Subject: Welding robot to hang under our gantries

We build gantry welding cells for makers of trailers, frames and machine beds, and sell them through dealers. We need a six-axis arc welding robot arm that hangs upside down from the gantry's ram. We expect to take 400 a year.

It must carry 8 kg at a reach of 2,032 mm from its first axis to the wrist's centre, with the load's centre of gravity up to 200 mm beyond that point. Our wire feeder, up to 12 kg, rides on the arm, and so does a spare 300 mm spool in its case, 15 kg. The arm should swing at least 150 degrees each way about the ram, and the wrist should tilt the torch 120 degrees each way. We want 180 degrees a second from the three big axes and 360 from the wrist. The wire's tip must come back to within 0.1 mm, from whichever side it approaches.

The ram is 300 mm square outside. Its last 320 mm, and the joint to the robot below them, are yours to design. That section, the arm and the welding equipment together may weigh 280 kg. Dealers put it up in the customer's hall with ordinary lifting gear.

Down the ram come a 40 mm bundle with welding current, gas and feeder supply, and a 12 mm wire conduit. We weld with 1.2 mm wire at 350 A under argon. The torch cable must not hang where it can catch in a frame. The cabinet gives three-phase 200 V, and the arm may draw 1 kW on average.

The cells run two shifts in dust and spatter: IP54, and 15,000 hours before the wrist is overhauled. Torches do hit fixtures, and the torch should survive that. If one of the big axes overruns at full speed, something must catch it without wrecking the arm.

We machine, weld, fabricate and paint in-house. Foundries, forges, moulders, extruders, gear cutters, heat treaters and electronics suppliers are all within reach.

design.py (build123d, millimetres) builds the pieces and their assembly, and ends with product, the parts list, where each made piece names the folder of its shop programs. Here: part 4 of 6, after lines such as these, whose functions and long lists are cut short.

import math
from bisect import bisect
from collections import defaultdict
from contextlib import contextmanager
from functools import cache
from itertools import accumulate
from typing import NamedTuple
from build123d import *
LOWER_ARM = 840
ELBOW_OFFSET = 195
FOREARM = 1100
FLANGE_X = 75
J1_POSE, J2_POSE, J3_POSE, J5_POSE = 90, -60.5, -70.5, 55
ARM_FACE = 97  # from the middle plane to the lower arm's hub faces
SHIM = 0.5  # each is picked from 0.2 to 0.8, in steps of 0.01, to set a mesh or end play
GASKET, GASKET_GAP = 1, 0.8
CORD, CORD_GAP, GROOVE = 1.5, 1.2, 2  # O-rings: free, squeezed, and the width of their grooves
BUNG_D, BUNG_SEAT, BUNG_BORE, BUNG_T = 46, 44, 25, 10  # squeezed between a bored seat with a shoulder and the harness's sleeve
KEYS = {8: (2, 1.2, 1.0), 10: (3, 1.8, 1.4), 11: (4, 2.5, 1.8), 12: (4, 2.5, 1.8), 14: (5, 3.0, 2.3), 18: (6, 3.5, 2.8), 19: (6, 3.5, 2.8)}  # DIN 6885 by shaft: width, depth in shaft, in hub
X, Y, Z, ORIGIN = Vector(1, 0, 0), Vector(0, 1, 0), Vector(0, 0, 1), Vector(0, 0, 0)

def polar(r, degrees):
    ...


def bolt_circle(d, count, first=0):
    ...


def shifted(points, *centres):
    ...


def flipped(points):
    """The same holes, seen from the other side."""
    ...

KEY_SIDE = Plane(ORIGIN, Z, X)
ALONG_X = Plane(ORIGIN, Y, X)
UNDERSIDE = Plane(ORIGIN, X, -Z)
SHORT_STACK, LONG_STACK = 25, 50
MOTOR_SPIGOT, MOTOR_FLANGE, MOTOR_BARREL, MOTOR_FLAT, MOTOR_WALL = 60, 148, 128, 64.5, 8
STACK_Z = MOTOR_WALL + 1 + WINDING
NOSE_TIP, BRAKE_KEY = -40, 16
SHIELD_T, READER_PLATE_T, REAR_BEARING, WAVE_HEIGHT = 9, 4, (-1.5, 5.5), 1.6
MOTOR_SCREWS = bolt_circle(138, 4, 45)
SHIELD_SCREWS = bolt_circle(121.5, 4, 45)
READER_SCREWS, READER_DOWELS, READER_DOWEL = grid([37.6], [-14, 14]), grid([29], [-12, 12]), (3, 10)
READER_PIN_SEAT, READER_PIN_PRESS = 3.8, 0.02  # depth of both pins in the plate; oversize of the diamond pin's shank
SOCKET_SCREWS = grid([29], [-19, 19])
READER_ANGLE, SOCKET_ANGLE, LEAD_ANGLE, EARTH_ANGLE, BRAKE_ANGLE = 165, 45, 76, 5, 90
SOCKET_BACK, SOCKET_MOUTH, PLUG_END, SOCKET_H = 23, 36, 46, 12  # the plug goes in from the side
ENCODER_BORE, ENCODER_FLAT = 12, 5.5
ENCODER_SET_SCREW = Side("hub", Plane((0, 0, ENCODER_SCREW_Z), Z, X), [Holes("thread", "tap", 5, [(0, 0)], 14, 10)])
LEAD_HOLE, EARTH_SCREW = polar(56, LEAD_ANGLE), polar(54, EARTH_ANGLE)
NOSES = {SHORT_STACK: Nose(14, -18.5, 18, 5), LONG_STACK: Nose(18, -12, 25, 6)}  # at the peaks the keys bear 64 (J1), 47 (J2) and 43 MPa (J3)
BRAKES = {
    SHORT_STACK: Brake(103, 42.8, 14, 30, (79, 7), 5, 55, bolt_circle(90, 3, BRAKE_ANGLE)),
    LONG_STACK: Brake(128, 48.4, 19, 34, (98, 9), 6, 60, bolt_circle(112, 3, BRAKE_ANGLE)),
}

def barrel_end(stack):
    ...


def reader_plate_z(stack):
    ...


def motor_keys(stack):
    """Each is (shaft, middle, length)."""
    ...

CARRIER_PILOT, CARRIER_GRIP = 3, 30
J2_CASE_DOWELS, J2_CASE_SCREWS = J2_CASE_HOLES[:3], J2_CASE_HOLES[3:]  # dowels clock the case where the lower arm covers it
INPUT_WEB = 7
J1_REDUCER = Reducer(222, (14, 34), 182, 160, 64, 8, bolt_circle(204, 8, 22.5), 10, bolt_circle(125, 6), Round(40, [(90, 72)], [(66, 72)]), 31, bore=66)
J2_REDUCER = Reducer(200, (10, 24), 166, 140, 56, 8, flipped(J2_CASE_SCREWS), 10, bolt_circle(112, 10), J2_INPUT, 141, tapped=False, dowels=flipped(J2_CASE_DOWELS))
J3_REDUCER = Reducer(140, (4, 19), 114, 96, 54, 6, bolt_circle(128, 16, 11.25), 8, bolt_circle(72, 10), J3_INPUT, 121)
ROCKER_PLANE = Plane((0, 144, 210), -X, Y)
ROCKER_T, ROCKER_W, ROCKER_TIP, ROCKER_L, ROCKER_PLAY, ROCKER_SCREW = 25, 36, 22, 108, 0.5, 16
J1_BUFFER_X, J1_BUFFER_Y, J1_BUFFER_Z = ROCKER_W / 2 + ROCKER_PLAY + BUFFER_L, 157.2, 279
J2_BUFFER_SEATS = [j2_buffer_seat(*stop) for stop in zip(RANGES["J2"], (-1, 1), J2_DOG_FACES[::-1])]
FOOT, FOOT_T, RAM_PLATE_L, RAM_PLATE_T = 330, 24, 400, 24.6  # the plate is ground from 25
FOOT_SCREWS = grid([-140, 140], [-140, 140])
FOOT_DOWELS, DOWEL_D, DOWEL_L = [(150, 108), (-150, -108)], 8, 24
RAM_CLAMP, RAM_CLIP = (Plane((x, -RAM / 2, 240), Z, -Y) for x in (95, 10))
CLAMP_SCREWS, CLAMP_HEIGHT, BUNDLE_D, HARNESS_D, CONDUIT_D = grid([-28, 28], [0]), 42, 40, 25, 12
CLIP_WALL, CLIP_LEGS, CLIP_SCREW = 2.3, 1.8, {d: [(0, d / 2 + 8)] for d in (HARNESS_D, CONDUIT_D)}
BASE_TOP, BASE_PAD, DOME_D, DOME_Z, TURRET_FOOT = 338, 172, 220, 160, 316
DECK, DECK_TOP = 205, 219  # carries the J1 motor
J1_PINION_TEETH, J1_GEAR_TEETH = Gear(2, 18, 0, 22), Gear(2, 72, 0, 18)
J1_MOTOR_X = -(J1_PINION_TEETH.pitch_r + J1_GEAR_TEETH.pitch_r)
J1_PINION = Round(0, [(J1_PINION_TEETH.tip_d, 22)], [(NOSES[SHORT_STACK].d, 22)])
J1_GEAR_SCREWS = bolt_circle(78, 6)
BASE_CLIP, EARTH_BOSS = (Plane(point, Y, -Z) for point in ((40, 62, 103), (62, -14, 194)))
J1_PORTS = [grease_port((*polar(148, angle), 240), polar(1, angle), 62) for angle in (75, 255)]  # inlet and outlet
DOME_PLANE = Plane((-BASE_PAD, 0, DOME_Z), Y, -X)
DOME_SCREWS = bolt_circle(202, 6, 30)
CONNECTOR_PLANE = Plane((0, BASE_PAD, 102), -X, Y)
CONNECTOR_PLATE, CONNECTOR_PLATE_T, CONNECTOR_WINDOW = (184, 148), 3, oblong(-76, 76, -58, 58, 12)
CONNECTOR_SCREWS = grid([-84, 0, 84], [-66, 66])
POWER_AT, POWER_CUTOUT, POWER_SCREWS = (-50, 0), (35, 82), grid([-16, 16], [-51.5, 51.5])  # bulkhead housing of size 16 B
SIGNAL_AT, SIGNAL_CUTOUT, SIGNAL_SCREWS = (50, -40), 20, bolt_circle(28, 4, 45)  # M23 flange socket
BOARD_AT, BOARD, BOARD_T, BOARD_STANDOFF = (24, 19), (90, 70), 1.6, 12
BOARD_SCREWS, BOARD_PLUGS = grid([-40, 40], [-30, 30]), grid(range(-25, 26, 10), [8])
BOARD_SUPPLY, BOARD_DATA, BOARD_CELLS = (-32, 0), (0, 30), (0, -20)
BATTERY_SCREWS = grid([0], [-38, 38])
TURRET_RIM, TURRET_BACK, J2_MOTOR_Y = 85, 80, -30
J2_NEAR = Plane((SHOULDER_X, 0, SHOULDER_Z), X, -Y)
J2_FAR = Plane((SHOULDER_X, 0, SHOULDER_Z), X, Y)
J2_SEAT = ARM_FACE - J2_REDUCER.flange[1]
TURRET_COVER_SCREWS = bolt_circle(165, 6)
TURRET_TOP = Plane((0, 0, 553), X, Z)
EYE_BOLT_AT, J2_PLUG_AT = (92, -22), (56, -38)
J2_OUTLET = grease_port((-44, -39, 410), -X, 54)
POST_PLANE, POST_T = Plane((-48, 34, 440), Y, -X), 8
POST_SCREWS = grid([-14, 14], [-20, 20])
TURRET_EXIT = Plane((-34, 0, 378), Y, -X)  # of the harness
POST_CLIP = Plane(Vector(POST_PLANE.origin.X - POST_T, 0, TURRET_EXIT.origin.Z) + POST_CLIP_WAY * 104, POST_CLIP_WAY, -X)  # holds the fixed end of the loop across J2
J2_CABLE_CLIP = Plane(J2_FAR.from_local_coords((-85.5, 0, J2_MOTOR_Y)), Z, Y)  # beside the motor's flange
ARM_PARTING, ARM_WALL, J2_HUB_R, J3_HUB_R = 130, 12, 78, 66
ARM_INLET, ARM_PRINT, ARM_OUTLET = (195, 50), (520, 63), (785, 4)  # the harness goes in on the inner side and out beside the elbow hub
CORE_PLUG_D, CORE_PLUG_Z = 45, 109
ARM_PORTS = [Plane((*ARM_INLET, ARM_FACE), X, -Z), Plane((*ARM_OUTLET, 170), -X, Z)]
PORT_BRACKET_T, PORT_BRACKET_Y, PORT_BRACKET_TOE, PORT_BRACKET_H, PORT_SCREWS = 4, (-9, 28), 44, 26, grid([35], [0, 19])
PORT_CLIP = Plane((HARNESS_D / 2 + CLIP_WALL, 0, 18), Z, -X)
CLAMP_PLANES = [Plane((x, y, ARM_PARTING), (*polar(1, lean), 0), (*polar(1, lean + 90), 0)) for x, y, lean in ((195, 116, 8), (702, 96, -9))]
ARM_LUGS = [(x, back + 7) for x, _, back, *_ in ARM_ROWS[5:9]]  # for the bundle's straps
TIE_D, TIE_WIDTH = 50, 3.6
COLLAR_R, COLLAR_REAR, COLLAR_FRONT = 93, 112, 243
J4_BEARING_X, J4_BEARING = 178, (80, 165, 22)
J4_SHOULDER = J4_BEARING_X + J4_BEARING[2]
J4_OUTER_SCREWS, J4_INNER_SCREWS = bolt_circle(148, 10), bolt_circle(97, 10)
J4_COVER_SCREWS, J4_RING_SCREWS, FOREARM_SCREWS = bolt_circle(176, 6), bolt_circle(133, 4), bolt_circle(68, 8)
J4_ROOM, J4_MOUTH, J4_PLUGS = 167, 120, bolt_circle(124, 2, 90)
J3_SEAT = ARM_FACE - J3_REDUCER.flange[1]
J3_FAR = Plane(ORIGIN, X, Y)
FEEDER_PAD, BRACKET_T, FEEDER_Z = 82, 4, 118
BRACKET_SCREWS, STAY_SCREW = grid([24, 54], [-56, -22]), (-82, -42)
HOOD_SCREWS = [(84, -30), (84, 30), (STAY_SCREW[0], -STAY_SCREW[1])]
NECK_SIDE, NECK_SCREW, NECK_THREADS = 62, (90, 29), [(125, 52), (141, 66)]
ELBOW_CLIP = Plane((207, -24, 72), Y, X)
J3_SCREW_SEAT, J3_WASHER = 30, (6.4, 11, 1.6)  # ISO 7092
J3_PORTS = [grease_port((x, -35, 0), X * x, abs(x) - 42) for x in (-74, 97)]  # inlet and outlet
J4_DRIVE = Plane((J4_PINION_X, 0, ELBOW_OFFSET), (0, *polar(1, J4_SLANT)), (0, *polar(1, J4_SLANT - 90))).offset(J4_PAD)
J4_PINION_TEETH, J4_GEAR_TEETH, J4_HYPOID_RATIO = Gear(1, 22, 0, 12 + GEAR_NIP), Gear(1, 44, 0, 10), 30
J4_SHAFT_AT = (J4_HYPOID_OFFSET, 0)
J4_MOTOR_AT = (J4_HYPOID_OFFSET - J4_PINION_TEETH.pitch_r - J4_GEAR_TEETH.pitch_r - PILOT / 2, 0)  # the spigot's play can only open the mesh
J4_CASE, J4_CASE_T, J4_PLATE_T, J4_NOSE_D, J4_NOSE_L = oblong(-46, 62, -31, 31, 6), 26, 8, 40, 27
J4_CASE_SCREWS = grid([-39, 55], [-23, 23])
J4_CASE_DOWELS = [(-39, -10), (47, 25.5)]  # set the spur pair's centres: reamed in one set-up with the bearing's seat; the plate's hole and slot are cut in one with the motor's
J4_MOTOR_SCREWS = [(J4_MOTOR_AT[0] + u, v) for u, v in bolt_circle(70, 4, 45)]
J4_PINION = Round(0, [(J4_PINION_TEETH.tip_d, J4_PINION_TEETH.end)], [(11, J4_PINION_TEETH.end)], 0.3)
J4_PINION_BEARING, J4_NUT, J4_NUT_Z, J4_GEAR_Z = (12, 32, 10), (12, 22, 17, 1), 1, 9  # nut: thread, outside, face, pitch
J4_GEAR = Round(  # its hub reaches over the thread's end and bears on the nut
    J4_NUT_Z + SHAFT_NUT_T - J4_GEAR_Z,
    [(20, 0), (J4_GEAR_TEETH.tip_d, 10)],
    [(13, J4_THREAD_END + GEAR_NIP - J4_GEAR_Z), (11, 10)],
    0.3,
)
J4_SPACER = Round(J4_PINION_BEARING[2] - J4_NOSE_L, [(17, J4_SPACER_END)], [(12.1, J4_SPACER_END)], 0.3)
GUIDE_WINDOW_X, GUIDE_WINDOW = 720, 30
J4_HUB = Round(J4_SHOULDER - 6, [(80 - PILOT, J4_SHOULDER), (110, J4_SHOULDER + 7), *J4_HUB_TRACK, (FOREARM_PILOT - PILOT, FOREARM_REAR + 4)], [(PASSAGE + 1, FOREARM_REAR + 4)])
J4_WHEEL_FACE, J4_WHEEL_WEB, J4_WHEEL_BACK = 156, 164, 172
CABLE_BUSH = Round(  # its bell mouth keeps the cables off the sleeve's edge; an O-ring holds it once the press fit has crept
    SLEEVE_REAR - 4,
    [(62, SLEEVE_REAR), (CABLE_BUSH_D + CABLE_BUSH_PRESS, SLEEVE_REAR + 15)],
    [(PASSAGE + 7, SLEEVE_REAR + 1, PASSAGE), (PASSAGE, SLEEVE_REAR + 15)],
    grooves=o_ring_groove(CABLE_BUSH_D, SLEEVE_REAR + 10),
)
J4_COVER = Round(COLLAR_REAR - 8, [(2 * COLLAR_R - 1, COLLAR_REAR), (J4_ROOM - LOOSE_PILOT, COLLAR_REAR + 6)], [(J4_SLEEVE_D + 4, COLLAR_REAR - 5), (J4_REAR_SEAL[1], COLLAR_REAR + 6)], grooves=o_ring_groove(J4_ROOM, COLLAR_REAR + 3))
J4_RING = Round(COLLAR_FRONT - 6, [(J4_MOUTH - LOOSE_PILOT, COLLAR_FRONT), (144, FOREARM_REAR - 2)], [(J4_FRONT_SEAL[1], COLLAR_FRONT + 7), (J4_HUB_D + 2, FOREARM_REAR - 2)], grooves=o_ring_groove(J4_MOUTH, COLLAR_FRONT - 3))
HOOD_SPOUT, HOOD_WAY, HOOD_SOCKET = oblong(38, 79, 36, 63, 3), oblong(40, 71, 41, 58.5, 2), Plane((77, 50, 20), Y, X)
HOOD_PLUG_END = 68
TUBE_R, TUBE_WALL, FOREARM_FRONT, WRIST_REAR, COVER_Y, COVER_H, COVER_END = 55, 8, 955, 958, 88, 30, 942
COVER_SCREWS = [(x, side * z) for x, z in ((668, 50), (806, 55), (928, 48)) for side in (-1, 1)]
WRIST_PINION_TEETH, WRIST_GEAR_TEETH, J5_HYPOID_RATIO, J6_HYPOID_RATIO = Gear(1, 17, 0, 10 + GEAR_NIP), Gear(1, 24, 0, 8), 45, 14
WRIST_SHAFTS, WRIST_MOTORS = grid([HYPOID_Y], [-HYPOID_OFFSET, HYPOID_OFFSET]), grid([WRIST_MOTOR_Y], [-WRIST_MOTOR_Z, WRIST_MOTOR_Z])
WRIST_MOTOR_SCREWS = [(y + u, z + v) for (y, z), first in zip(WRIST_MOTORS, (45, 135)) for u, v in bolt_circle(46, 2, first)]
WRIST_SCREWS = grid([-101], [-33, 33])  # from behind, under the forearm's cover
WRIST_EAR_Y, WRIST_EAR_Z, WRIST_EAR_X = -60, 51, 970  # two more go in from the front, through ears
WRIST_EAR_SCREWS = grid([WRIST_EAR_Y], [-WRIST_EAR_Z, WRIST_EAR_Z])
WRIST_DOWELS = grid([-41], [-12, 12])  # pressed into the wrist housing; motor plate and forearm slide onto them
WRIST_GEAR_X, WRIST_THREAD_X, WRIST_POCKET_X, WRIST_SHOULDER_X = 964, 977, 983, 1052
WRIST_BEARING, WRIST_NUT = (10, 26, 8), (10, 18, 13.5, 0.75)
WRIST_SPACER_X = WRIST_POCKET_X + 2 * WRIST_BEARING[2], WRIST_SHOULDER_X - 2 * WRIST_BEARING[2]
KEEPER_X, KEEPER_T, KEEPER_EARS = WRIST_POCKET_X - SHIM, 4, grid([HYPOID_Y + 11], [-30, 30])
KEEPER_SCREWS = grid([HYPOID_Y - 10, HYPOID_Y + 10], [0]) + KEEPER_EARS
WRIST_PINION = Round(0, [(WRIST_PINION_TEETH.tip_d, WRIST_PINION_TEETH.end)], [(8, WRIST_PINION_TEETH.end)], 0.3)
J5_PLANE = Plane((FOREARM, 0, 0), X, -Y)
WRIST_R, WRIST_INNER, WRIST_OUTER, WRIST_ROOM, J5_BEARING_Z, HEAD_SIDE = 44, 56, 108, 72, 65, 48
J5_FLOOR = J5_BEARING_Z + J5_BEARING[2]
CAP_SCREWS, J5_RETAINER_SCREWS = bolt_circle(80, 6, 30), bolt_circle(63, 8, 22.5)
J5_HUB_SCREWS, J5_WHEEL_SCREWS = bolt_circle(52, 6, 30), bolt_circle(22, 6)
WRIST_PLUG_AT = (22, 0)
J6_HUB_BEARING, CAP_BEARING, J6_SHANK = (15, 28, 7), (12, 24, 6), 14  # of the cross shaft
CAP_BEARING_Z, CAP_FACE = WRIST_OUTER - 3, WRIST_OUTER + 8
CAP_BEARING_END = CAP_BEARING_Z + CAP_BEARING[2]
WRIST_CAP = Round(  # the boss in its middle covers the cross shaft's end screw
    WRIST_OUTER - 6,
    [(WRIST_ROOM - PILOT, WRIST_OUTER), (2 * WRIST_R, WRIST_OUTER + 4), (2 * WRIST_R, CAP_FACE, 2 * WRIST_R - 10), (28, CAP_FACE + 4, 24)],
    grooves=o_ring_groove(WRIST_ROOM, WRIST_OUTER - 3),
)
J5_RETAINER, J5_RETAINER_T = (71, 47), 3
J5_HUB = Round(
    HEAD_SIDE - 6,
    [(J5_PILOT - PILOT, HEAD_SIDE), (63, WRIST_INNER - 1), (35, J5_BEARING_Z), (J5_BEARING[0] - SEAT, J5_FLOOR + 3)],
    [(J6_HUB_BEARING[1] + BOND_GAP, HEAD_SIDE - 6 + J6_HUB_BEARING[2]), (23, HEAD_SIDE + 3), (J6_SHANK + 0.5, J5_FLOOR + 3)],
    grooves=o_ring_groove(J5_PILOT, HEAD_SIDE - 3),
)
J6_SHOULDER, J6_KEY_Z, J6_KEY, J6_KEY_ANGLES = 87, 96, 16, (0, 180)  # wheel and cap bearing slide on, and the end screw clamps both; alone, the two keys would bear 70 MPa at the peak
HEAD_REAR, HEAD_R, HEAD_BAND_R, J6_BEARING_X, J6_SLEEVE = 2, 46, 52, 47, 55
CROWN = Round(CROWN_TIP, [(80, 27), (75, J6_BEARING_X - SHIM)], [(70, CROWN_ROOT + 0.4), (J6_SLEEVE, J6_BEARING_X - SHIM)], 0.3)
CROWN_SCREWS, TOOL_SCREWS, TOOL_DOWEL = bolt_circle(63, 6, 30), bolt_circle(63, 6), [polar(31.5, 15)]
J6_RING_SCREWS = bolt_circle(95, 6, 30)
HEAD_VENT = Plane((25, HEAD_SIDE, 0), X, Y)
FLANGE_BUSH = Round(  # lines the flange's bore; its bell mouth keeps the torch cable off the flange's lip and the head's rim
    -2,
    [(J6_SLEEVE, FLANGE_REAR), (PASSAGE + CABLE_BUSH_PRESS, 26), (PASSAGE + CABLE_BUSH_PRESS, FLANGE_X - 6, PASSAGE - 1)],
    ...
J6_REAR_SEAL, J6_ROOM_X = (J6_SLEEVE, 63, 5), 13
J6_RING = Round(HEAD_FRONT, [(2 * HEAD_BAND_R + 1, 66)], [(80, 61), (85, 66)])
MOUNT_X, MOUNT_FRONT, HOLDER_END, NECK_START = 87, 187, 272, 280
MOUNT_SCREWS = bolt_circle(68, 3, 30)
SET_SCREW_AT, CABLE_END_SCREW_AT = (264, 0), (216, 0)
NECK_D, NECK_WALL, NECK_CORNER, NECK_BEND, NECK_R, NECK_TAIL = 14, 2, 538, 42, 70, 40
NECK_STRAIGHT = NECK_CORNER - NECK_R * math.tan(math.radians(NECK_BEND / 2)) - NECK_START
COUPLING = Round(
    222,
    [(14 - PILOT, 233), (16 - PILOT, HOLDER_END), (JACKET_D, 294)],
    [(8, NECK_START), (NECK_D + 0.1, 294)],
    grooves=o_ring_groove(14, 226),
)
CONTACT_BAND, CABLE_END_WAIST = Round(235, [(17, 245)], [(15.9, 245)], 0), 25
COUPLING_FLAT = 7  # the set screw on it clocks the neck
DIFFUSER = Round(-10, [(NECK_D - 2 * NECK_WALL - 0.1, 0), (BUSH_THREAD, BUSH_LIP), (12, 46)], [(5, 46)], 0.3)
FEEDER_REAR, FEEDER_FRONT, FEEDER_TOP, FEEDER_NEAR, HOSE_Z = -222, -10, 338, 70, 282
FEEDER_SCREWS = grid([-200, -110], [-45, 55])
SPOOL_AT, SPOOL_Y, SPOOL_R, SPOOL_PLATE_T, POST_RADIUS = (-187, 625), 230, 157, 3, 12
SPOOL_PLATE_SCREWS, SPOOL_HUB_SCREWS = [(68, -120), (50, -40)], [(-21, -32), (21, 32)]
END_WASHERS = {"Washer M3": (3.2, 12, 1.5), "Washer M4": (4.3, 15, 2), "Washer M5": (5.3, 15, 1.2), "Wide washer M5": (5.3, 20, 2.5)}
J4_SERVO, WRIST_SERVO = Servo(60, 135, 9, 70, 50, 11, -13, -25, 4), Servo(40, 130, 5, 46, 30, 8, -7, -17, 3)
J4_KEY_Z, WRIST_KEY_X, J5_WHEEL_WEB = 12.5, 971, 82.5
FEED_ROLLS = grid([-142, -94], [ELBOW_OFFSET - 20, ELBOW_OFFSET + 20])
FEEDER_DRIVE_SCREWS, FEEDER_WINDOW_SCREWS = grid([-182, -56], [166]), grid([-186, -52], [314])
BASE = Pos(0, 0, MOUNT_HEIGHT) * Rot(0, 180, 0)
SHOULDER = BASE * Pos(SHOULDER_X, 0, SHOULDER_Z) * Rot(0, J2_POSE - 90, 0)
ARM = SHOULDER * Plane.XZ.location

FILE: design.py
ELBOW = SHOULDER * Pos(LOWER_ARM, 0, 0) * Rot(0, 90 - J3_POSE, 0)
FORE = ELBOW * Pos(0, 0, ELBOW_OFFSET)
HEAD = FORE * Pos(FOREARM, 0, 0) * Rot(0, -J5_POSE, 0)
OVER = Rot(180, 0, 0)


def at(frame, z=0, point=(0, 0), turn=0):
    return frame * Pos(*point, z) * Rot(0, 0, turn)


RAM_FOOT = at(BASE, -RAM_PLATE_T) * OVER
J1 = BASE * UNDERSIDE.offset(-TURRET_FOOT).location
J1_MOTOR = at(BASE, DECK, (J1_MOTOR_X, 0)) * OVER
J2, J3 = BASE * J2_FAR.location, ELBOW * J3_FAR.location
J2_MOTOR = at(J2, J2_MOTOR_Y)
J4, J5, J6 = FORE * ALONG_X.location, FORE * J5_PLANE.location, HEAD * ALONG_X.location
J4_CARTRIDGE = ELBOW * J4_DRIVE.location
J4_SHAFT = at(J4_CARTRIDGE, 0, J4_SHAFT_AT, 180 / J4_GEAR_TEETH.teeth)
J4_MOTOR = at(J4_CARTRIDGE, J4_CASE_T + J4_PLATE_T, J4_MOTOR_AT)
J5_ON_HEAD = HEAD * Plane.XZ.location
WRIST_LEANS = [math.degrees(math.atan2(s[1] - m[1], s[0] - m[0])) for s, m in zip(WRIST_SHAFTS, WRIST_MOTORS)]
WRIST_SHAFT = {axis: at(J4, 0, point, lean + 180 / WRIST_GEAR_TEETH.teeth) for axis, point, lean in zip(("J5", "J6"), WRIST_SHAFTS, WRIST_LEANS)}
WRIST_MOTOR = {axis: at(J4, FOREARM_FRONT, point) * OVER for axis, point in zip(("J5", "J6"), WRIST_MOTORS)}
NECK_END = HEAD * Pos(NECK_CORNER, 0, 0) * Rot(0, -NECK_BEND, 0) * ALONG_X.offset(NECK_CORNER - NECK_START - NECK_STRAIGHT + NECK_TAIL).location
CONNECTORS, HOOD_PLACE = at(BASE * CONNECTOR_PLANE.location, GASKET_GAP), at(J3, GASKET_GAP)
BUNGS = [("turret", BASE * TURRET_EXIT.location), *(("lower arm", at(ARM * port.location, -BUNG_T)) for port in ARM_PORTS)]
BASE_SECOND_CLIP = at(BASE * BASE_CLIP.location, CLIP_LEGS, shifted(CLIP_SCREW[HARNESS_D], *CLIP_SCREW[CONDUIT_D])[0], 180)  # for the J2 cable, under the same screw
SPOOL = at(BASE * Plane.XZ.location, -SPOOL_Y - SPOOL_PLATE_T, SPOOL_AT)

# ---------------------------------------------------------------- Assembly, in its order
# Screws are of class 12.9; they and the shaft nuts are set with thread locker. Flanges of reducers, motors, the J4 cartridge, the wrist
# and the base's foot get anaerobic sealant; the guide tube's front and the forearm cover's end get a bead of polyurethane
PLACES, BODIES, JOINS, STEPS = defaultdict(list), defaultdict(list, base=[]), [], [[]]


def spot(frame, point=ORIGIN):
    return [round(v, 4) for v in (frame * Pos(point)).position]


def way(frame, direction=Z):
    return [round(v, 7) for v in (frame * Pos(direction)).position - frame.position]


def copy(piece, link, place):
    PLACES[piece].append(place)
    BODIES[link].append(name := f"{piece}-{len(PLACES[piece])}")
    return name


def put(copies, frame, travel):
    """One step: the copies come along the frame's z, from below if travel is negative; a list is a path in the frame."""
    if isinstance(travel, list):
        STEPS[-1].append({"put": copies, "path": [way(frame, move) for move in travel]})
    else:
        STEPS[-1].append({"put": copies, "from": way(frame, Z * math.copysign(1, travel)), "travel": abs(travel)} if travel else {"put": copies})


def fit(piece, link, place, travel=0, **joins):
    put([name := copy(piece, link, place)], place, travel)
    JOINS.extend([name, other, kind] for kind, other in joins.items())
    return name


def screws(d, length, link, frame, points=((0, 0),), travel=0):
    put([copy(f"Screw M{d}x{length}", link, at(frame, 0, point)) for point in points], frame, travel or length + 30)


@contextmanager
def group(name, frame, travel):
    """What is built aside and then put in as one."""
    STEPS.append([])
    yield
    steps = STEPS.pop()
    STEPS[-1].append({"group": name, "steps": steps})
    put([f"@{name}"], frame, travel)


def bearing(name, place, travel, inner, outer):
    """inner and outer are (link, the copy that the ring is pressed to, if any)."""
    rings = [copy(f"{name} {ring} ring", link, place) for ring, (link, _) in (("inner", inner), ("outer", outer))]
    put(rings, place, travel)
    JOINS.extend([ring, seat, "press"] for ring, (_, seat) in zip(rings, (inner, outer)) if seat)


def key(d, length, link, shaft_frame, z, travel=20):
    width, depth, _ = KEYS[d]
    fit(f"Key {width}x{length}", link, at(shaft_frame * KEY_SIDE.location, d / 2 - depth, (z, 0)), travel)


def end_screw(d, link, frame, length=10, kind="Washer"):
    """The washer and screw that hold a gear on its shaft."""
    fit(washer := f"{kind} M{d}", link, frame, 30)
    screws(d, length, link, at(frame, END_WASHERS[washer][2]))


def o_ring(link, frame, shape, travel):
    ((root, z),) = shape.grooves
    fit(f"O-ring {math.floor(root)}x{CORD}", link, at(frame, z), travel)


def grease_plug(link, frame, travel=30):
    fit("Sealing ring", link, frame, travel)
    fit("Grease plug", link, at(frame, 1), travel)


def taper_plugs(link, frame, ports, travel=30):
    for port in ports:
        fit("Taper plug", link, at(frame * port.plane.location, -1), travel)


def dowels(link, frame, points, casting, size=(DOWEL_D, DOWEL_L)):
    d, length = size
    put(pins := [copy(f"Dowel {d}x{length}", link, at(frame, -length / 2, point)) for point in points], frame, 40)
    JOINS.extend([pin, casting, "press"] for pin in pins)


def p_clip(d, link, frame, travel=40):
    fit(f"P-clip {d}", link, frame, travel)
    screws(5, 10, link, at(frame, CLIP_LEGS), CLIP_SCREW[d], travel)


def fit_cover(piece, link, seat, travel):
    """Gives the cover's place on its squeezed gasket."""
    fit(f"{piece} gasket", link, seat, travel)
    fit(piece, link, place := at(seat, GASKET_GAP), travel)
    return place


def build_motor(axis, link, frame, stack=SHORT_STACK):
    size, rotor, end, plate = "Long" if stack == LONG_STACK else "Short", f"{axis} rotor", barrel_end(stack), reader_plate_z(stack)
    brake = BRAKES[stack]
    housing = fit(f"{size} motor housing", link, frame)
    fit("Seal 20x35", link, at(frame, -1) * OVER, 20, press=housing)
    put([stator := copy(f"{size} stator", link, at(frame, STACK_Z)), copy(f"{size} windings", link, at(frame, STACK_Z))], frame, 90)
    JOINS.append([stator, housing, "glue"])
    with group(rotor, frame, 150):
        shaft = fit(f"{size} motor shaft", rotor, frame)
        hub = fit(f"{size} rotor hub", rotor, frame, 150, press=shaft)
        fit(f"{size} rotor", rotor, at(frame, STACK_Z), 150, glue=hub)
        bearing("Bearing 6804", at(frame, 1), -60, (rotor, shaft), (link, housing))
        bearing("Bearing 6804", at(frame, end + REAR_BEARING[0]), 90, (rotor, shaft), (link, None))
    fit("Wave washer", link, at(frame, end + REAR_BEARING[1]), 90)
    fit(f"{size} end shield", link, at(frame, end), 90)
    screws(3, 16, link, at(frame, end + SHIELD_T), SHIELD_SCREWS)
    fit("Earth lug", link, lug := at(frame, end + SHIELD_T, EARTH_SCREW, EARTH_ANGLE + 90), 30)
    screws(4, 10, link, at(lug, 0.8))
    for d, z, length in motor_keys(stack):
        key(d, length, rotor, frame, z)
    put([copy(f"{size} brake {part}", carrier, at(frame, end + SHIELD_T)) for part, carrier in (("body", link), ("disc", rotor))], frame, 80)
    rear = at(frame, plate + READER_PLATE_T)
    fit("Encoder ring", rotor, rear, 40)
    fit("Set screw", rotor, at(rear * ENCODER_SET_SCREW.plane.location, ENCODER_FLAT + 8), 30)
    reader_plate = fit(f"{size} reader plate", link, at(frame, plate), 30)
    screws(brake.screw, brake.screw_length, link, at(rear, -brake.screw_sink), brake.points)
    reader, socket = (at(rear, turn=angle) for angle in (READER_ANGLE, SOCKET_ANGLE))
    for pin, point in zip(("Dowel 3x10", "Diamond pin 3x10"), READER_DOWELS):
        fit(pin, link, at(reader, -READER_PIN_SEAT, point), 40, press=reader_plate)
    fit("Encoder reader", link, reader, 40)
    screws(3, 12, link, at(reader, 9), READER_SCREWS)
    put([copy(part, link, socket) for part in ("Motor socket", "Motor plug")], frame, 30)
    screws(3, 6, link, at(socket, 3), SOCKET_SCREWS)
    return shaft


def build_geared_motor(axis, link, joint, motor, stack, screw_length):
    """Builds the motor, and draws its reducer's input gear onto the nose."""
    shaft = build_motor(axis, link, motor, stack)
    fit(f"{axis} reducer input", f"{axis} rotor", at(joint, -ARM_FACE), -40, press=shaft)
    screws(NOSES[stack].screw, screw_length, f"{axis} rotor", at(motor, NOSE_TIP - INPUT_WEB) * OVER)


def put_reducer(axis, reducer, case, carrier, *rotor):
    """Each part is (link, place). The carrier is screwed to its link through the reducer."""
    put([copy(f"{axis} reducer {part}", *where) for part, where in zip(("case", "carrier", "input"), (case, carrier, *rotor))], carrier[1], 150)
    screws(reducer.carrier_screw, 50, carrier[0], at(carrier[1], CARRIER_GRIP), reducer.carrier_points, 140)
    o_ring(*case, reducer.case, 80)


def build_base():
    base = fit("Base", "base", BASE)
    fit("Seal 60x80", "base", at(BASE, DECK_TOP - 8), 150, press=base)
    with group("turret", BASE, 160):
        turret = fit("Turret", "turret", BASE)
        fit("J1 cable tube", "turret", J1, 40, press=turret)
        meshed = at(J1, turn=180 / J1_GEAR_TEETH.teeth)
        put_reducer("J1", J1_REDUCER, ("base", J1), ("turret", J1), ("J1 centre gear", meshed))
        fit("J1 centre gear", "J1 centre gear", at(meshed, J1_REDUCER.sleeve.end), 60)
        screws(5, 20, "J1 centre gear", at(meshed, J1_REDUCER.sleeve.end + 12), J1_GEAR_SCREWS)
    screws(8, 80, "base", at(BASE, DECK + 12) * OVER, J1_REDUCER.case_points, 310)
    with group("J1 motor", J1_MOTOR, 270):
        shaft = build_motor("J1", "base", J1_MOTOR)
        fit("J1 pinion", "J1 rotor", pinion := at(J1_MOTOR, NOSES[SHORT_STACK].root - J1_PINION.end), -40, press=shaft)
        end_screw(5, "J1 rotor", pinion * OVER, 12, "Wide washer")
    screws(5, 16, "base", at(J1_MOTOR, MOTOR_WALL), MOTOR_SCREWS, 230)
    taper_plugs("base", BASE, J1_PORTS)
    for side in (-1, 1):
        fit("Stop buffer", "base", BASE * Plane((side * J1_BUFFER_X, J1_BUFFER_Y, J1_BUFFER_Z), Y, X * side).location, [Z * -10, X * 40])
    fit("Stop rocker", "base", rocker := BASE * ROCKER_PLANE.location, 40)
    screws(ROCKER_SCREW, 45, "base", at(rocker, ROCKER_T))  # it holds the rocker upright, and is its pivot in a crash
    fit(f"P-clip {HARNESS_D}", "base", BASE * BASE_CLIP.location, 120)
    fit(f"P-clip {CONDUIT_D}", "base", BASE_SECOND_CLIP, [Y * -6, Z * 120])
    screws(5, 12, "base", at(BASE_SECOND_CLIP, CLIP_LEGS), CLIP_SCREW[CONDUIT_D], 120)
    earth = BASE * EARTH_BOSS.location
    put([copy(part, "base", earth) for part in ("Earth terminal", "Terminal sleeve")], earth, 210)
    screws(5, 10, "base", at(earth, 1), travel=210)
    fit("Connector plate gasket", "base", at(CONNECTORS, -GASKET_GAP), 30)
    with group("connector plate", CONNECTORS, 60):
        outside, board = at(CONNECTORS, CONNECTOR_PLATE_T), at(CONNECTORS, 0, BOARD_AT) * OVER
        fit("Connector plate", "base", CONNECTORS)
        fit("Base socket", "base", at(outside, 0, POWER_AT), 40)
        screws(4, 10, "base", at(outside, 5, POWER_AT), POWER_SCREWS)
        fit("Signal socket", "base", at(outside, 0, SIGNAL_AT), 40)
        fit("Battery box", "base", at(outside, 0, BOARD_AT), 30)
        screws(3, 6, "base", at(outside, 3), shifted(SIGNAL_SCREWS, SIGNAL_AT) + shifted(BATTERY_SCREWS, BOARD_AT))
        put([copy("Board spacer", "base", at(board, 0, point)) for point in BOARD_SCREWS], board, 30)
        fit("Battery board", "base", at(board, BOARD_STANDOFF), 30)
        screws(3, 16, "base", at(board, BOARD_STANDOFF + BOARD_T), BOARD_SCREWS)
    screws(5, 12, "base", outside, CONNECTOR_SCREWS)
    dome = fit_cover("Base dome", "base", BASE * DOME_PLANE.location, 40)
    screws(5, 16, "base", at(dome, 8), DOME_SCREWS, 60)


def build_shoulder():
    near = BASE * J2_NEAR.location
    dowels("turret", at(near, J2_SEAT), J2_CASE_DOWELS, "Turret-1")
    for seat in J2_BUFFER_SEATS:
        fit("Stop buffer", "turret", BASE * seat.location * OVER, -40)
    with group("lower arm", J2, -120):
        arm = fit("Lower arm", "lower arm", ARM)
        fit("Core plug", "lower arm", at(ARM, CORE_PLUG_Z, ARM_PRINT) * OVER, 30, press=arm, glue=arm)  # with retaining compound
        for axis, reducer, link, frame, x in (("J2", J2_REDUCER, "turret", J2, 0), ("J3", J3_REDUCER, "elbow", J3, LOWER_ARM)):
            put_reducer(axis, reducer, (link, at(frame, -ARM_FACE)), ("lower arm", at(ARM, ARM_FACE, (x, 0)) * OVER))
    screws(8, 30, "turret", at(J2, J2_REDUCER.flange[0] - ARM_FACE) * OVER, J2_CASE_SCREWS, 130)
    fit(f"P-clip {CONDUIT_D}", "turret", clip := BASE * J2_CABLE_CLIP.location, [Z * 6, Y * 30, Z * 130])
    screws(5, 10, "turret", at(clip, CLIP_LEGS), CLIP_SCREW[CONDUIT_D], 140)
    with group("J2 motor", J2_MOTOR, 170):
        build_geared_motor("J2", "turret", J2, J2_MOTOR, LONG_STACK, 20)
    screws(5, 16, "turret", at(J2_MOTOR, MOTOR_WALL), MOTOR_SCREWS, 160)
    cover = fit_cover("Turret cover", "turret", at(J2, TURRET_BACK), 60)
    screws(4, 12, "turret", at(cover, 6), TURRET_COVER_SCREWS, 60)
    fit("Eye bolt", "turret", at(BASE * TURRET_TOP.location, 0, EYE_BOLT_AT, 60), 30)
    grease_plug("turret", at(BASE * TURRET_TOP.location, 0, J2_PLUG_AT))
    taper_plugs("turret", BASE, [J2_OUTLET])
    for (link, place), casting, travel in zip(BUNGS, ("Turret-1", arm, arm), (90, 16, 16)):
        fit("Harness bung", link, place, travel, press=casting)
    for name, port in zip(("inlet clamp", "outlet clamp"), ARM_PORTS):
        with group(name, pad := ARM * port.location, 30):
            fit("Harness bracket", "lower arm", pad)
            p_clip(HARNESS_D, "lower arm", pad * PORT_CLIP.location)
        screws(5, 16, "lower arm", at(pad, PORT_BRACKET_T), PORT_SCREWS)


def build_j4_cartridge():
    housing = fit("J4 drive housing", "elbow", J4_CARTRIDGE)
    seats = ("J4 pinion shaft", "J4 hypoid pinion-1"), ("elbow", housing)
    fit("Shim 22x32", "elbow", at(J4_SHAFT, J4_SPACER.start), -30)
    bearing("Bearing 7201", at(J4_SHAFT, -J4_NOSE_L), -30, *seats)
    fit("J4 bearing spacer", "J4 pinion shaft", J4_SHAFT, 60)
    fit("Shim 22x32", "elbow", at(J4_SHAFT, J4_SPACER.end - SHIM), 50)
    bearing("Bearing 7201", at(J4_SHAFT, J4_SPACER.end), 50, *seats)  # back to back with the first
    fit("J4 hypoid pinion", "J4 pinion shaft", J4_SHAFT, -70)  # pressed against the rear inner ring, through the spacer
    fit("Shaft nut M12", "J4 pinion shaft", at(J4_SHAFT, J4_NUT_Z), 40)
    key(11, 10, "J4 pinion shaft", J4_SHAFT, J4_KEY_Z, [Z * 6, X * 40])
    fit("J4 spur wheel", "J4 pinion shaft", at(J4_SHAFT, J4_GEAR_Z), 40)
    end_screw(4, "J4 pinion shaft", at(J4_SHAFT, J4_GEAR_Z + J4_GEAR.end))
    dowels("elbow", at(J4_CARTRIDGE, J4_CASE_T - 1), J4_CASE_DOWELS, housing, (4, 16))
    fit("J4 motor plate", "elbow", at(J4_CARTRIDGE, J4_CASE_T), 30)
    with group("J4 motor", J4_MOTOR, 60):
        put([copy("J4 motor", "elbow", J4_MOTOR), copy("J4 motor shaft", "J4 rotor", J4_MOTOR)], J4_MOTOR, 0)
        fit("J4 pinion", "J4 rotor", pinion := at(J4_MOTOR, J4_SERVO.shoulder - J4_PINION.end), -30)
        end_screw(4, "J4 rotor", pinion * OVER)
    screws(4, 16, "elbow", at(J4_CARTRIDGE, J4_CASE_T + J4_PLATE_T + J4_SERVO.flange_t), J4_MOTOR_SCREWS, 160)


def build_elbow():
    fit("Elbow", "elbow", ELBOW, [Y * 120])
    put([copy("Hard washer M6", "elbow", at(J3, -J3_SCREW_SEAT, point)) for point in J3_REDUCER.case_points], J3, 60)
    screws(6, 60, "elbow", at(J3, J3_WASHER[2] - J3_SCREW_SEAT), J3_REDUCER.case_points, 110)
    taper_plugs("elbow", ELBOW, J3_PORTS, 140)
    with group("J3 motor", J3, 100):
        build_geared_motor("J3", "elbow", J3, J3, SHORT_STACK, 16)
    screws(5, 20, "elbow", at(J3, MOTOR_WALL), MOTOR_SCREWS, 140)
    hood = fit_cover("Elbow hood", "elbow", J3, 140)
    screws(4, 16, "elbow", at(hood, 6), HOOD_SCREWS)
    put([copy(part, "elbow", socket := hood * HOOD_SOCKET.location) for part in ("Hood socket", "Hood plug")], socket, [Z * 8.5, Y * 40])
    p_clip(HARNESS_D, "elbow", ELBOW * ELBOW_CLIP.location)
    screws(8, 12, "elbow", at(ELBOW * Plane.XZ.location, NECK_SIDE), [NECK_SCREW])
    with group("J4 bearing", J4, -170):
        fit("J4 hub", "forearm", J4)
        bearing("J4 bearing", at(J4, J4_SHOULDER) * OVER, 30, ("forearm", None), ("elbow", None))
        screws(5, 16, "forearm", at(J4, J4_SHOULDER + 7), J4_INNER_SCREWS, 90)
    screws(5, 30, "elbow", at(J4, J4_BEARING_X + 5.4) * OVER, J4_OUTER_SCREWS, 110)
    with group("J4 seal ring", J4, 40):
        ring = fit("J4 seal ring", "elbow", J4)
        fit("Seal 85x105", "elbow", at(J4, COLLAR_FRONT + 7) * OVER, 30, press=ring)
        o_ring("elbow", J4, J4_RING, -20)
    screws(4, 16, "elbow", at(J4, J4_RING.end - 6), J4_RING_SCREWS)
    forearm = fit("Forearm", "forearm", FORE, [X * 30])
    screws(6, 80, "forearm", at(J4, J4_HUB.start) * OVER, FOREARM_SCREWS, 180)
    fit("Guide tube", "forearm", FORE, [X * 720], glue=forearm)
    fit("Grommet", "forearm", FORE, [Y * -100], snap="Guide tube-1")
    fit("J4 sleeve", "forearm", J4, -90)
    fit("J4 wheel shim", "forearm", at(J4, J4_WHEEL_BACK), -90)
    fit("J4 hypoid wheel", "forearm", J4, -90)
    screws(5, 20, "forearm", at(J4, J4_WHEEL_WEB) * OVER, J4_INNER_SCREWS, 100)
    with group("J4 cover", J4, -30):
        cover = fit("J4 cover", "elbow", J4)
        fit("Seal 65x80", "elbow", at(J4, COLLAR_REAR - 5), 30, press=cover)
        o_ring("elbow", J4, J4_COVER, 20)
    screws(4, 16, "elbow", at(J4, J4_COVER.start) * OVER, J4_COVER_SCREWS)
    with group("cable bush", J4, -30):
        fit("Cable bush", "forearm", J4, press="J4 sleeve-1")
        o_ring("forearm", J4, CABLE_BUSH, 20)
    for point in J4_PLUGS:
        grease_plug("elbow", at(J4, J4_COVER.start, point) * OVER)
    with group("J4 cartridge", J4_CARTRIDGE, 80):
        build_j4_cartridge()
    screws(5, 45, "elbow", at(J4_CARTRIDGE, J4_CASE_T + J4_PLATE_T), J4_CASE_SCREWS)


def build_head():
    head = fit("Wrist head", "head", HEAD)
    fit("Seal 55x63", "head", at(J6, J6_ROOM_X - J6_REAR_SEAL[2]), 70, press=head)
    with group("flange", J6, 80):
        fit("Tool flange", "tool", J6)
        bearing("J6 bearing", at(J6, J6_BEARING_X), -70, ("tool", None), ("head", None))
        fit("Crown wheel shim", "tool", at(J6, CROWN.end), -70)
        fit("Crown wheel", "tool", J6, -70)
        screws(4, 20, "tool", at(J6, FLANGE_X - 16), CROWN_SCREWS)
    ring = fit("J6 seal ring", "head", J6, 40)
    fit("Seal 75x85", "head", at(J6, J6_RING.end) * OVER, -30, press=ring)
    screws(4, 16, "head", at(J6, J6_RING.end - 4), J6_RING_SCREWS)
    with group("J5 hub", J5_ON_HEAD, 40):
        shaft = fit("J6 pinion shaft", "J6 cross shaft", J5_ON_HEAD)
        bearing("Bearing 6902", at(J5_ON_HEAD, J5_HUB.start), 90, ("J6 cross shaft", shaft), ("head", None))
        fit("J5 hub", "head", J5_ON_HEAD, 90, glue="Bearing 6902 outer ring-1")  # slides on to its shoulder in anaerobic retaining compound; this bearing locates the shaft
        o_ring("head", J5_ON_HEAD, J5_HUB, -20)
    screws(4, 10, "head", at(J5_ON_HEAD, HEAD_SIDE + 3), J5_HUB_SCREWS)
    grease_plug("head", HEAD * HEAD_VENT.location)

def build_wrist():
    housing = fit("Wrist housing", "forearm", FORE)
    fit("Seal 35x52", "forearm", at(J5, WRIST_INNER), -20, press=housing)
    bearing("J5 bearing", at(J5, J5_BEARING_Z), 70, ("head", None), ("forearm", None))
    fit("J5 retainer", "forearm", at(J5, J5_FLOOR), 60)
    screws(3, 10, "forearm", at(J5, J5_FLOOR + J5_RETAINER_T), J5_RETAINER_SCREWS, 60)
    with group("head", J5, -90):
        build_head()
    fit("Shim 30x42", "head", at(J5_ON_HEAD, J5_FLOOR), 60)
    fit("J5 hypoid wheel", "head", J5_ON_HEAD, 60)
    screws(4, 12, "head", at(J5_ON_HEAD, J5_WHEEL_WEB), J5_WHEEL_SCREWS, 60)
    for axis, frame in WRIST_SHAFT.items():
        fit("Shim 19x26", "forearm", at(frame, WRIST_SHOULDER_X), -110)
        with group(link := f"{axis} pinion shaft", frame, -150):
            shaft = fit(f"{axis} hypoid pinion", link, frame)
            for k in (1, 2):
                bearing("Bearing 7000", at(frame, WRIST_SHOULDER_X - k * WRIST_BEARING[2]), -100, (link, shaft), ("forearm", None))
            fit("Wrist inner spacer", link, frame, -90)
            fit("Wrist outer spacer", "forearm", frame, -90)
            for k in (1, 2):
                bearing("Bearing 7000", at(frame, WRIST_SPACER_X[0] - k * WRIST_BEARING[2]), -50, (link, None), ("forearm", None))
            fit("Shaft nut M10", link, at(frame, WRIST_POCKET_X) * OVER, 30)
            key(8, 8, link, frame, WRIST_KEY_X)
        fit("Shim 19x26", "forearm", at(frame, KEEPER_X), -40)
    fit("Pinion keeper", "forearm", at(J4, KEEPER_X - KEEPER_T), -40)
    screws(4, 16, "forearm", at(J4, KEEPER_X - KEEPER_T) * OVER, KEEPER_SCREWS)
    for axis, frame in WRIST_SHAFT.items():
        fit("Wrist spur wheel", f"{axis} pinion shaft", at(frame, WRIST_GEAR_X), -40)
        end_screw(3, f"{axis} pinion shaft", at(frame, WRIST_GEAR_X) * OVER)
    fit("Shim 12x18", "J6 cross shaft", at(J5_ON_HEAD, J6_SHOULDER), 40)
    for angle in J6_KEY_ANGLES:
        key(CAP_BEARING[0], J6_KEY, "J6 cross shaft", at(J5_ON_HEAD, turn=angle), J6_KEY_Z, [Z * 3, X * 40])
    fit("J6 hypoid wheel", "J6 cross shaft", J5_ON_HEAD, 40)
    bearing("Bearing 6901", at(J5, CAP_BEARING_Z), 30, ("J6 cross shaft", None), ("forearm", None))  # the wheel's thrust sets its outer ring on the cap's shim
    end_screw(5, "J6 cross shaft", at(J5_ON_HEAD, CAP_BEARING_END))
    with group("wrist cap", J5, 30):
        fit("Wrist cap", "forearm", J5)
        fit("Shim 17x24", "forearm", at(J5, CAP_BEARING_END), -20)
        o_ring("forearm", J5, WRIST_CAP, -20)
    screws(3, 10, "forearm", at(J5, CAP_FACE - 5), CAP_SCREWS)
    grease_plug("forearm", at(J5, CAP_FACE, WRIST_PLUG_AT))
    for point in WRIST_DOWELS:
        fit("Dowel 4x16", "forearm", at(J4, WRIST_REAR - 9, point), -30, press=housing)
    fit("Wrist motor plate", "forearm", at(J4, FOREARM_FRONT), -30)
    for (axis, frame), lean in zip(WRIST_MOTOR.items(), WRIST_LEANS):
        with group(f"{axis} motor", frame, 40):
            meshed = at(frame, turn=-lean)
            put([copy("Wrist motor", "forearm", frame), copy("Wrist motor shaft", f"{axis} rotor", meshed)], frame, 0)
            fit("Wrist pinion", f"{axis} rotor", pinion := at(meshed, WRIST_SERVO.shoulder - WRIST_PINION.end), -30)
            end_screw(3, f"{axis} rotor", pinion * OVER)
    screws(4, 16, "forearm", at(J4, FOREARM_FRONT - WRIST_SERVO.flange_t) * OVER, WRIST_MOTOR_SCREWS, 170)


def build_torch():
    with group("flange bush", J6, -80):
        fit("Flange bush", "tool", J6, press="Tool flange-1")
        o_ring("tool", J6, FLANGE_BUSH, 20)
    fit("Dowel 4x16", "tool", at(J6, FLANGE_X - 7, TOOL_DOWEL[0]), 30, press="Tool flange-1")
    fit("Torch adapter", "tool", J6, 30)
    screws(4, 12, "tool", at(J6, MOUNT_X - 7), TOOL_SCREWS)
    put([copy("Collision mount", "tool", J6), copy("Neck holder", "tool", J6), *(copy("Collision mount ring", "tool", at(J6, x)) for x in (130, 152))], J6, 30)
    screws(5, 20, "tool", at(J6, MOUNT_X + 10), MOUNT_SCREWS, 200)
    put([copy(part, "tool", J6) for part in ("Torch cable end", "Contact band")], J6, -260)
    fit("Set screw", "tool", at(J6 * KEY_SIDE.location, CABLE_END_WAIST / 2 + 8, CABLE_END_SCREW_AT), 30)
    with group("torch neck", J6, 70):
        neck = fit("Torch neck", "tool", HEAD)
        coupling = fit("Neck coupling", "tool", J6, -40, solder=neck)  # both seams are silver brazed by torch
        fit("Gas diffuser", "tool", NECK_END, 30, solder=neck)
        STEPS[-1].append({"put": [copy("Neck sleeve", "tool", HEAD)], "along": neck})  # over the diffuser, once the seams are cold
        STEPS[-1].append({"put": [jacket := copy("Neck jacket", "tool", HEAD)], "along": neck})  # while straight; the three are then bent as one
        JOINS.append([fit("Neck collar", "tool", J6, -90, glue=coupling), jacket, "glue"])
        o_ring("tool", J6, COUPLING, -20)
    fit("Set screw", "tool", at(J6 * KEY_SIDE.location, COUPLING_FLAT + 8, SET_SCREW_AT), 30)
    fit("Nozzle bush", "tool", NECK_END, 60)
    fit("Contact tip", "tool", at(NECK_END, DIFFUSER.end), 30)
    fit("Gas nozzle", "tool", NECK_END, 100)


def build_feeder(side):
    """As its maker delivers it."""
    case = fit("Feeder case", "elbow", ELBOW)
    fit("Feeder panel", "elbow", ELBOW, [Y * -30], glue=case)
    plate = fit("Feeder drive", "elbow", ELBOW, [Y * -100])
    screws(5, 16, "elbow", side, FEEDER_DRIVE_SCREWS, 100)
    for point in FEED_ROLLS:
        fit("Feed roll", "elbow", at(side, 0, point), 100, press=plate)
    fit("Feeder window", "elbow", ELBOW, [Y * -30])
    screws(5, 20, "elbow", at(side, FEEDER_NEAR + 5), FEEDER_WINDOW_SCREWS)
    fit("Torch socket", "elbow", at(J4, FEEDER_FRONT), 30, press=case)
    fit("Hose socket", "elbow", at(J4, FEEDER_FRONT, (0, HOSE_Z - ELBOW_OFFSET)), 30, press=case)
    fit("Wire inlet", "elbow", at(J4, FEEDER_REAR) * OVER, 30, press=case)


def build_welding_equipment():
    side = ELBOW * Plane.XZ.location
    fit("Bracket spacer", "elbow", ELBOW, 60)
    with group("feeder", side, 200):
        build_feeder(side)
        fit("Feeder bracket", "elbow", ELBOW, -40)
        screws(6, 16, "elbow", at(ELBOW, FEEDER_Z - BRACKET_T) * OVER, flipped(FEEDER_SCREWS))
    screws(6, 45, "elbow", at(ELBOW, FEEDER_Z), BRACKET_SCREWS)
    screws(6, 16, "elbow", at(side, J3_SEAT + BRACKET_T), [STAY_SCREW])
    for link, frame, planes in (("base", RAM_FOOT, [RAM_CLAMP]), ("lower arm", ARM, CLAMP_PLANES)):
        for plane in planes:
            fit("Conduit clamp", link, frame * plane.location, 30)
            screws(6, 16, link, at(frame * plane.location, 6), CLAMP_SCREWS)
    p_clip(CONDUIT_D, "base", RAM_FOOT * RAM_CLIP.location)
    ties = [copy("Cable tie", "lower arm", at(ARM * ALONG_X.location, x - TIE_WIDTH / 2, (y + TIE_D / 2, ARM_PARTING))) for x, y in ARM_LUGS]
    STEPS[-1].append({"put": ties, "in_place": "tied"})
    JOINS.extend([tie, "Lower arm-1", "linked"] for tie in ties)
    fit("Spool post", "turret", BASE, [X * -40])
    screws(6, 20, "turret", at(BASE * POST_PLANE.location, POST_T), POST_SCREWS)
    p_clip(HARNESS_D, "turret", BASE * POST_CLIP.location)
    fit("Spool plate", "turret", SPOOL, -60)
    screws(6, 20, "turret", at(SPOOL, SPOOL_PLATE_T + POST_T), SPOOL_PLATE_SCREWS)
    put([copy("Lock nut", "turret", at(SPOOL, 0, point) * OVER) for point in SPOOL_PLATE_SCREWS], SPOOL, -30)
    put([copy(part, "turret", SPOOL * OVER) for part in ("Spool hub", "Spool", "Spool cover")], SPOOL, -40)
    screws(6, 16, "turret", at(SPOOL, SPOOL_PLATE_T), SPOOL_HUB_SCREWS)
    screws(6, 16, "turret", at(SPOOL * OVER, 126))


def build_robot():
    build_base()
    build_shoulder()
    build_elbow()
    with group("wrist", J4, 170):
        build_wrist()
    screws(6, 30, "forearm", at(J4, COVER_END) * OVER, WRIST_SCREWS, 300)
    screws(6, 30, "forearm", at(J4, WRIST_EAR_X), WRIST_EAR_SCREWS, 300)
    cover = fit_cover("Forearm cover", "forearm", at(FORE * Plane.XZ.location, COVER_Y), 50)
    screws(4, 16, "forearm", at(cover, 8), COVER_SCREWS)
    dowels("base", BASE * OVER, flipped(FOOT_DOWELS), "Base-1")
    with group("ram", BASE, -60):
        plate = fit("Ram plate", "base", at(BASE, -RAM_PLATE_T))
        fit("Ram tube", "base", RAM_FOOT, 40, weld=plate)  # MAG fillet all round
    for point in FOOT_SCREWS:
        screws(16, 45, "base", at(BASE, FOOT_T - 2), [point], [Z * 60, Y * point[1]])
    build_torch()
    build_welding_equipment()


# ---------------------------------------------------------------- Cables
AXIS_CABLES = {"J1": 11, "J2": 12, "J3": 11, "J4": 9, "J5": 8, "J6": 8}


def on(link, frame, *points):
    return [(link, Vector(spot(frame, point))) for point in points]


def headings(route):
    """For each point, the directions in which the route comes and goes."""
    legs = [(b - a).normalized() for (_, a), (_, b) in zip(route, route[1:])]
    return list(zip(legs[:1] + legs, legs + legs[-1:]))


def strands(route, count, spread, first=0):
    """The routes of cables that lie side by side, spread from the middle of a bundle."""
    routes, across = [[] for _ in range(count)], Vector(1, 2, 3)
    for (link, point), (comes, goes) in zip(route, headings(route)):
        across, mitre = (across - comes * across.dot(comes)).normalized(), (comes + goes).normalized()
        for strand, (u, v) in zip(routes, bolt_circle(2 * spread, count, first)):
            offset = across * u + comes.cross(across) * v
            strand.append((link, point + offset - comes * (offset.dot(mitre) / comes.dot(mitre))))
        across -= mitre * (2 * across.dot(mitre))
    return routes


def drawn(d, stations, finish):
    return {"d": d, "finish": finish, "through": [[link, [round(v, 1) for v in point], [round(v, 3) for v in ahead]] for link, point, ahead in stations]}


def hose(d, route, finish="black rubber"):
    """A cable that hangs through its points."""
    return drawn(d, [(*place, (comes + goes).normalized()) for place, (comes, goes) in zip(route, headings(route))], finish)


def cable(d, corners, finish="black rubber"):
    """A cable laid from corner to corner, each bend as wide as its two legs allow."""
    turns = headings(corners)
    needs = [math.tan(math.radians(comes.get_angle(goes) / 2)) for comes, goes in turns]
    radii = [(b - a).length / max(p + q, 0.001) for (_, a), (_, b), p, q in zip(corners, corners[1:], needs, needs[1:])]
    stations = []
    for k, ((link, point), (comes, goes)) in enumerate(zip(corners, turns)):
        reach = needs[k] * min(radii[max(k - 1, 0):k + 1])
        for end, ahead in ((point - comes * reach, comes), (point + goes * reach, goes)):
            if not stations or (end - stations[-1][1]).length > max(1, d / 3):
                stations.append((link, end, ahead))
    return drawn(d, stations, finish)


def clipped(d, link, frame, *xs):
    return on(link, frame, *((x, 0, d / 2 + CLIP_WALL) for x in xs))


def motor_socket(frame, stack):
    return at(frame, reader_plate_z(stack) + READER_PLATE_T, turn=SOCKET_ANGLE)


def motor_leads(link, frame, stack):
    """From a large motor's socket to its stator, its earth screw, its brake and its encoder."""
    socket, rim, shield = motor_socket(frame, stack), BRAKES[stack].d / 2, -READER_PLATE_T - BRAKES[stack].length
    radial = lambda angle, *corners: on(link, socket, *((*polar(r, angle - SOCKET_ANGLE), z) for r, z in corners))
    down = [(rim + 7, 10), (rim + 4, shield + 8), (56, shield + 2)] if stack == LONG_STACK else [(56, 9)]
    phases = on(link, socket, (32, 15, 9), (32, 21, 9)) + radial(LEAD_ANGLE, *down, (56, shield - SHIELD_T - 2))
    brake = on(link, socket, (26, -15, 9), (26, -21, 9)) + radial(320, (rim + 7, 6), (rim + 7, -20), (rim, -20))
    lug = at(frame, barrel_end(stack) + SHIELD_T + 2, EARTH_SCREW, EARTH_ANGLE + 90)
    earth = on(link, socket, (31, -15, 9), (31, -27, 9)) + on(link, lug, (27, 52 - rim, 5 - shield), (27, 52 - rim, 0), (16, 0, 0), (12, 0, 0))
    return [
        *(cable(2.2, lead, "orange rubber") for lead in strands(phases, 3, 1.3)),
        *(cable(1.5, lead, "red rubber") for lead in strands(brake, 2, 0.8)),
        cable(2.2, earth, "green and yellow plastic"),
        cable(3, on(link, socket, (26, 15, 9), (26, 29, 9), (-0.5, 33, 6)), "grey rubber"),
    ]


def plug_cores(link, frame, stack, start):
    """Under a cover an axis cable has no jacket: phases, earth, brake pair and encoder lead go round the brake's edge side by side."""
    middle = SOCKET_H / 2
    return [
        cable(3, start + on(link, motor_socket(frame, stack), (68, y, -14), (68, y, middle), (57, y, middle), (PLUG_END, y, middle)), "grey rubber")
        for y in range(-10, 11, 4)
    ]


def board_leads():
    board = at(CONNECTORS, -BOARD_STANDOFF - BOARD_T, BOARD_AT) * OVER
    plug = lambda point, height: on("base", board, (*point, height), (*point, 7))
    socket = lambda point, u, v, depth: on("base", at(CONNECTORS, 0, point), (u, v, -11), (u, v, -depth))
    return [
        cable(3, socket(SIGNAL_AT, -4, 0, 33) + plug(BOARD_SUPPLY, 19), "grey rubber"),
        cable(5, socket(SIGNAL_AT, 3, 0, 42) + plug(BOARD_DATA, 28), "grey rubber"),
        cable(2, on("base", board, (0, 0, -13), (0, 0, -6.5), (-52, -18, -6.5), (-52, -20, 15)) + plug(BOARD_CELLS, 15), "red rubber"),
        *(cable(3, socket(POWER_AT, 14 - 4 * k, 16, 34 + 4 * k) + plug(point, 20 + 4 * k), "grey rubber") for k, point in enumerate(BOARD_PLUGS)),
    ]


def harness():
    """The routes of the cables of J3 to J6 from the base's socket to the elbow's clip."""
    turret_exit = on(*BUNGS[0], (0, 0, 0), (0, 0, BUNG_T))
    arm_inlet, arm_outlet = (on("lower arm", ARM * port.location, (0, 0, -BUNG_T / 2), (0, 0, PORT_BRACKET_H)) for port in ARM_PORTS)
    j1_tube = clipped(HARNESS_D, "base", BASE * BASE_CLIP.location, 99, -6, -22) + on("base", BASE, (8, 3, 100), (8, 3, 200)) + on("turret", BASE, (8, 0, 330), (8, 0, 378))
    to_post = on("turret", BASE, (-92, 0, 378)) + clipped(HARNESS_D, "turret", BASE * POST_CLIP.location, -24, -7, 7)
    shoulder_loop = clipped(HARNESS_D, "turret", BASE * POST_CLIP.location, 116) + on("lower arm", ARM, (228, -8, -231), (345, -25, -132), (*ARM_INLET, 15))
    inside_arm = on("lower arm", ARM, (*ARM_INLET, 151), (385, 72, 140), (600, 55, 126), (*ARM_OUTLET, 123))
    outside = on("lower arm", ARM, (*ARM_OUTLET, 240))
    elbow_loop = on("elbow", ELBOW, (85, -245, 120), (190, -245, 178), (275, -160, 160)) + clipped(HARNESS_D, "elbow", ELBOW * ELBOW_CLIP.location, -45, -7, 7)
    return strands(j1_tube + turret_exit + to_post + shoulder_loop + arm_inlet[::-1] + inside_arm + arm_outlet + outside + elbow_loop, 4, 7, 90)


def robot_cables():
    power = lambda u, v: on("base", at(CONNECTORS, -11, POWER_AT), (u, v, 0), (u, v, -25))
    routes = dict(zip(("J3", "J4", "J5", "J6"), harness()))
    routes["J1"] = power(-8, -32) + on("base", BASE, (58, -70, 65)) + on("base", motor_socket(J1_MOTOR, SHORT_STACK), *((x, 0, SOCKET_H / 2) for x in (120, PLUG_END)))
    jacket_end = on("turret", motor_socket(J2_MOTOR, LONG_STACK), (75, 0, -84), (71, 0, -44))
    round_motor = clipped(CONDUIT_D, "turret", BASE * J2_CABLE_CLIP.location, -24, -7, 7, 30) + on("turret", J2_MOTOR, (-38, -82, 34), (34, -80, 50), (90, -18, 51))
    up_j1_tube = on("base", BASE, (-6, -17, 96), (-6, -17, 200)) + on("turret", BASE, (-4, -17, 385))
    routes["J2"] = power(-10, -6) + clipped(CONDUIT_D, "base", BASE_SECOND_CLIP, -26, -7, 7, 95) + up_j1_tube + round_motor + jacket_end
    hood = HOOD_PLACE * HOOD_SOCKET.location
    routes["J3"] += on("elbow", ELBOW, (230, 26, 68)) + on("elbow", hood, (0, 0, 150), (0, 0, HOOD_PLUG_END))
    routes["J4"] += on("elbow", ELBOW, (216, 80, 66)) + on("elbow", J4_MOTOR, (0, 75, 185), (0, 0, 185), (0, 0, J4_SERVO.length + 10))
    for (axis, frame), side in zip(WRIST_MOTOR.items(), (1, -1)):
        z = 4.3 * side
        routes[axis] += on("elbow", ELBOW, (221 - z, 70, 78 + z), (170 + z, 140 - z, 190 + z), (50, 110, 200 + z))
        over_torch_cable = [(270 + 70 * k, *polar(20.5, 36 * k + 12 * side)) for k in range(6)]
        routes[axis] += on("elbow", FORE, (50, 20, z), (98, 20, z)) + on("forearm", FORE, *over_torch_cable, (GUIDE_WINDOW_X - 19, -18, -z), (GUIDE_WINDOW_X - 6, -18, -z), (756, -70, -2 * z))
        routes[axis] += on("forearm", frame, (0, 0, WRIST_SERVO.length + 25), (0, 0, WRIST_SERVO.length + 10))
    earth = power(-12, 32) + on("base", BASE, (90, 70, 165)) + on("base", BASE * EARTH_BOSS.location, (40, 0, 2.8), (22, 0, 2.8), (14, 0, 2.8))
    return [
        *(cable(d, routes[axis]) for axis, d in AXIS_CABLES.items()),
        cable(4, earth, "green and yellow plastic"),
        *board_leads(),
        *plug_cores("turret", J2_MOTOR, LONG_STACK, jacket_end[1:]),
        *plug_cores("elbow", J3, SHORT_STACK, on("elbow", hood, (0, 0, -6), (0, 0, -25))),
        *motor_leads("base", J1_MOTOR, SHORT_STACK),
        *motor_leads("turret", J2_MOTOR, LONG_STACK),
        *motor_leads("elbow", J3, SHORT_STACK),
    ]


def clamped(link, frame, *xs):
    return on(link, frame, *((x, 0, CLAMP_HEIGHT) for x in xs))


def straps(route):
    """A tie round the bundle at each point but the first and the last."""
    rings = [on(link, Plane(point, z_dir=comes + goes).location, *bolt_circle(BUNDLE_D + 5, 8)) for (link, point), (comes, goes) in zip(route, headings(route))]
    return [hose(2.5, ring + ring[:1], "white plastic") for ring in rings[1:-1]]


def fitting(d, line, first, last, finish):
    """A sleeve that a cable is sold with, between two of its points."""
    return {"d": d, "finish": finish, "through": line["through"][first:last + 1]}
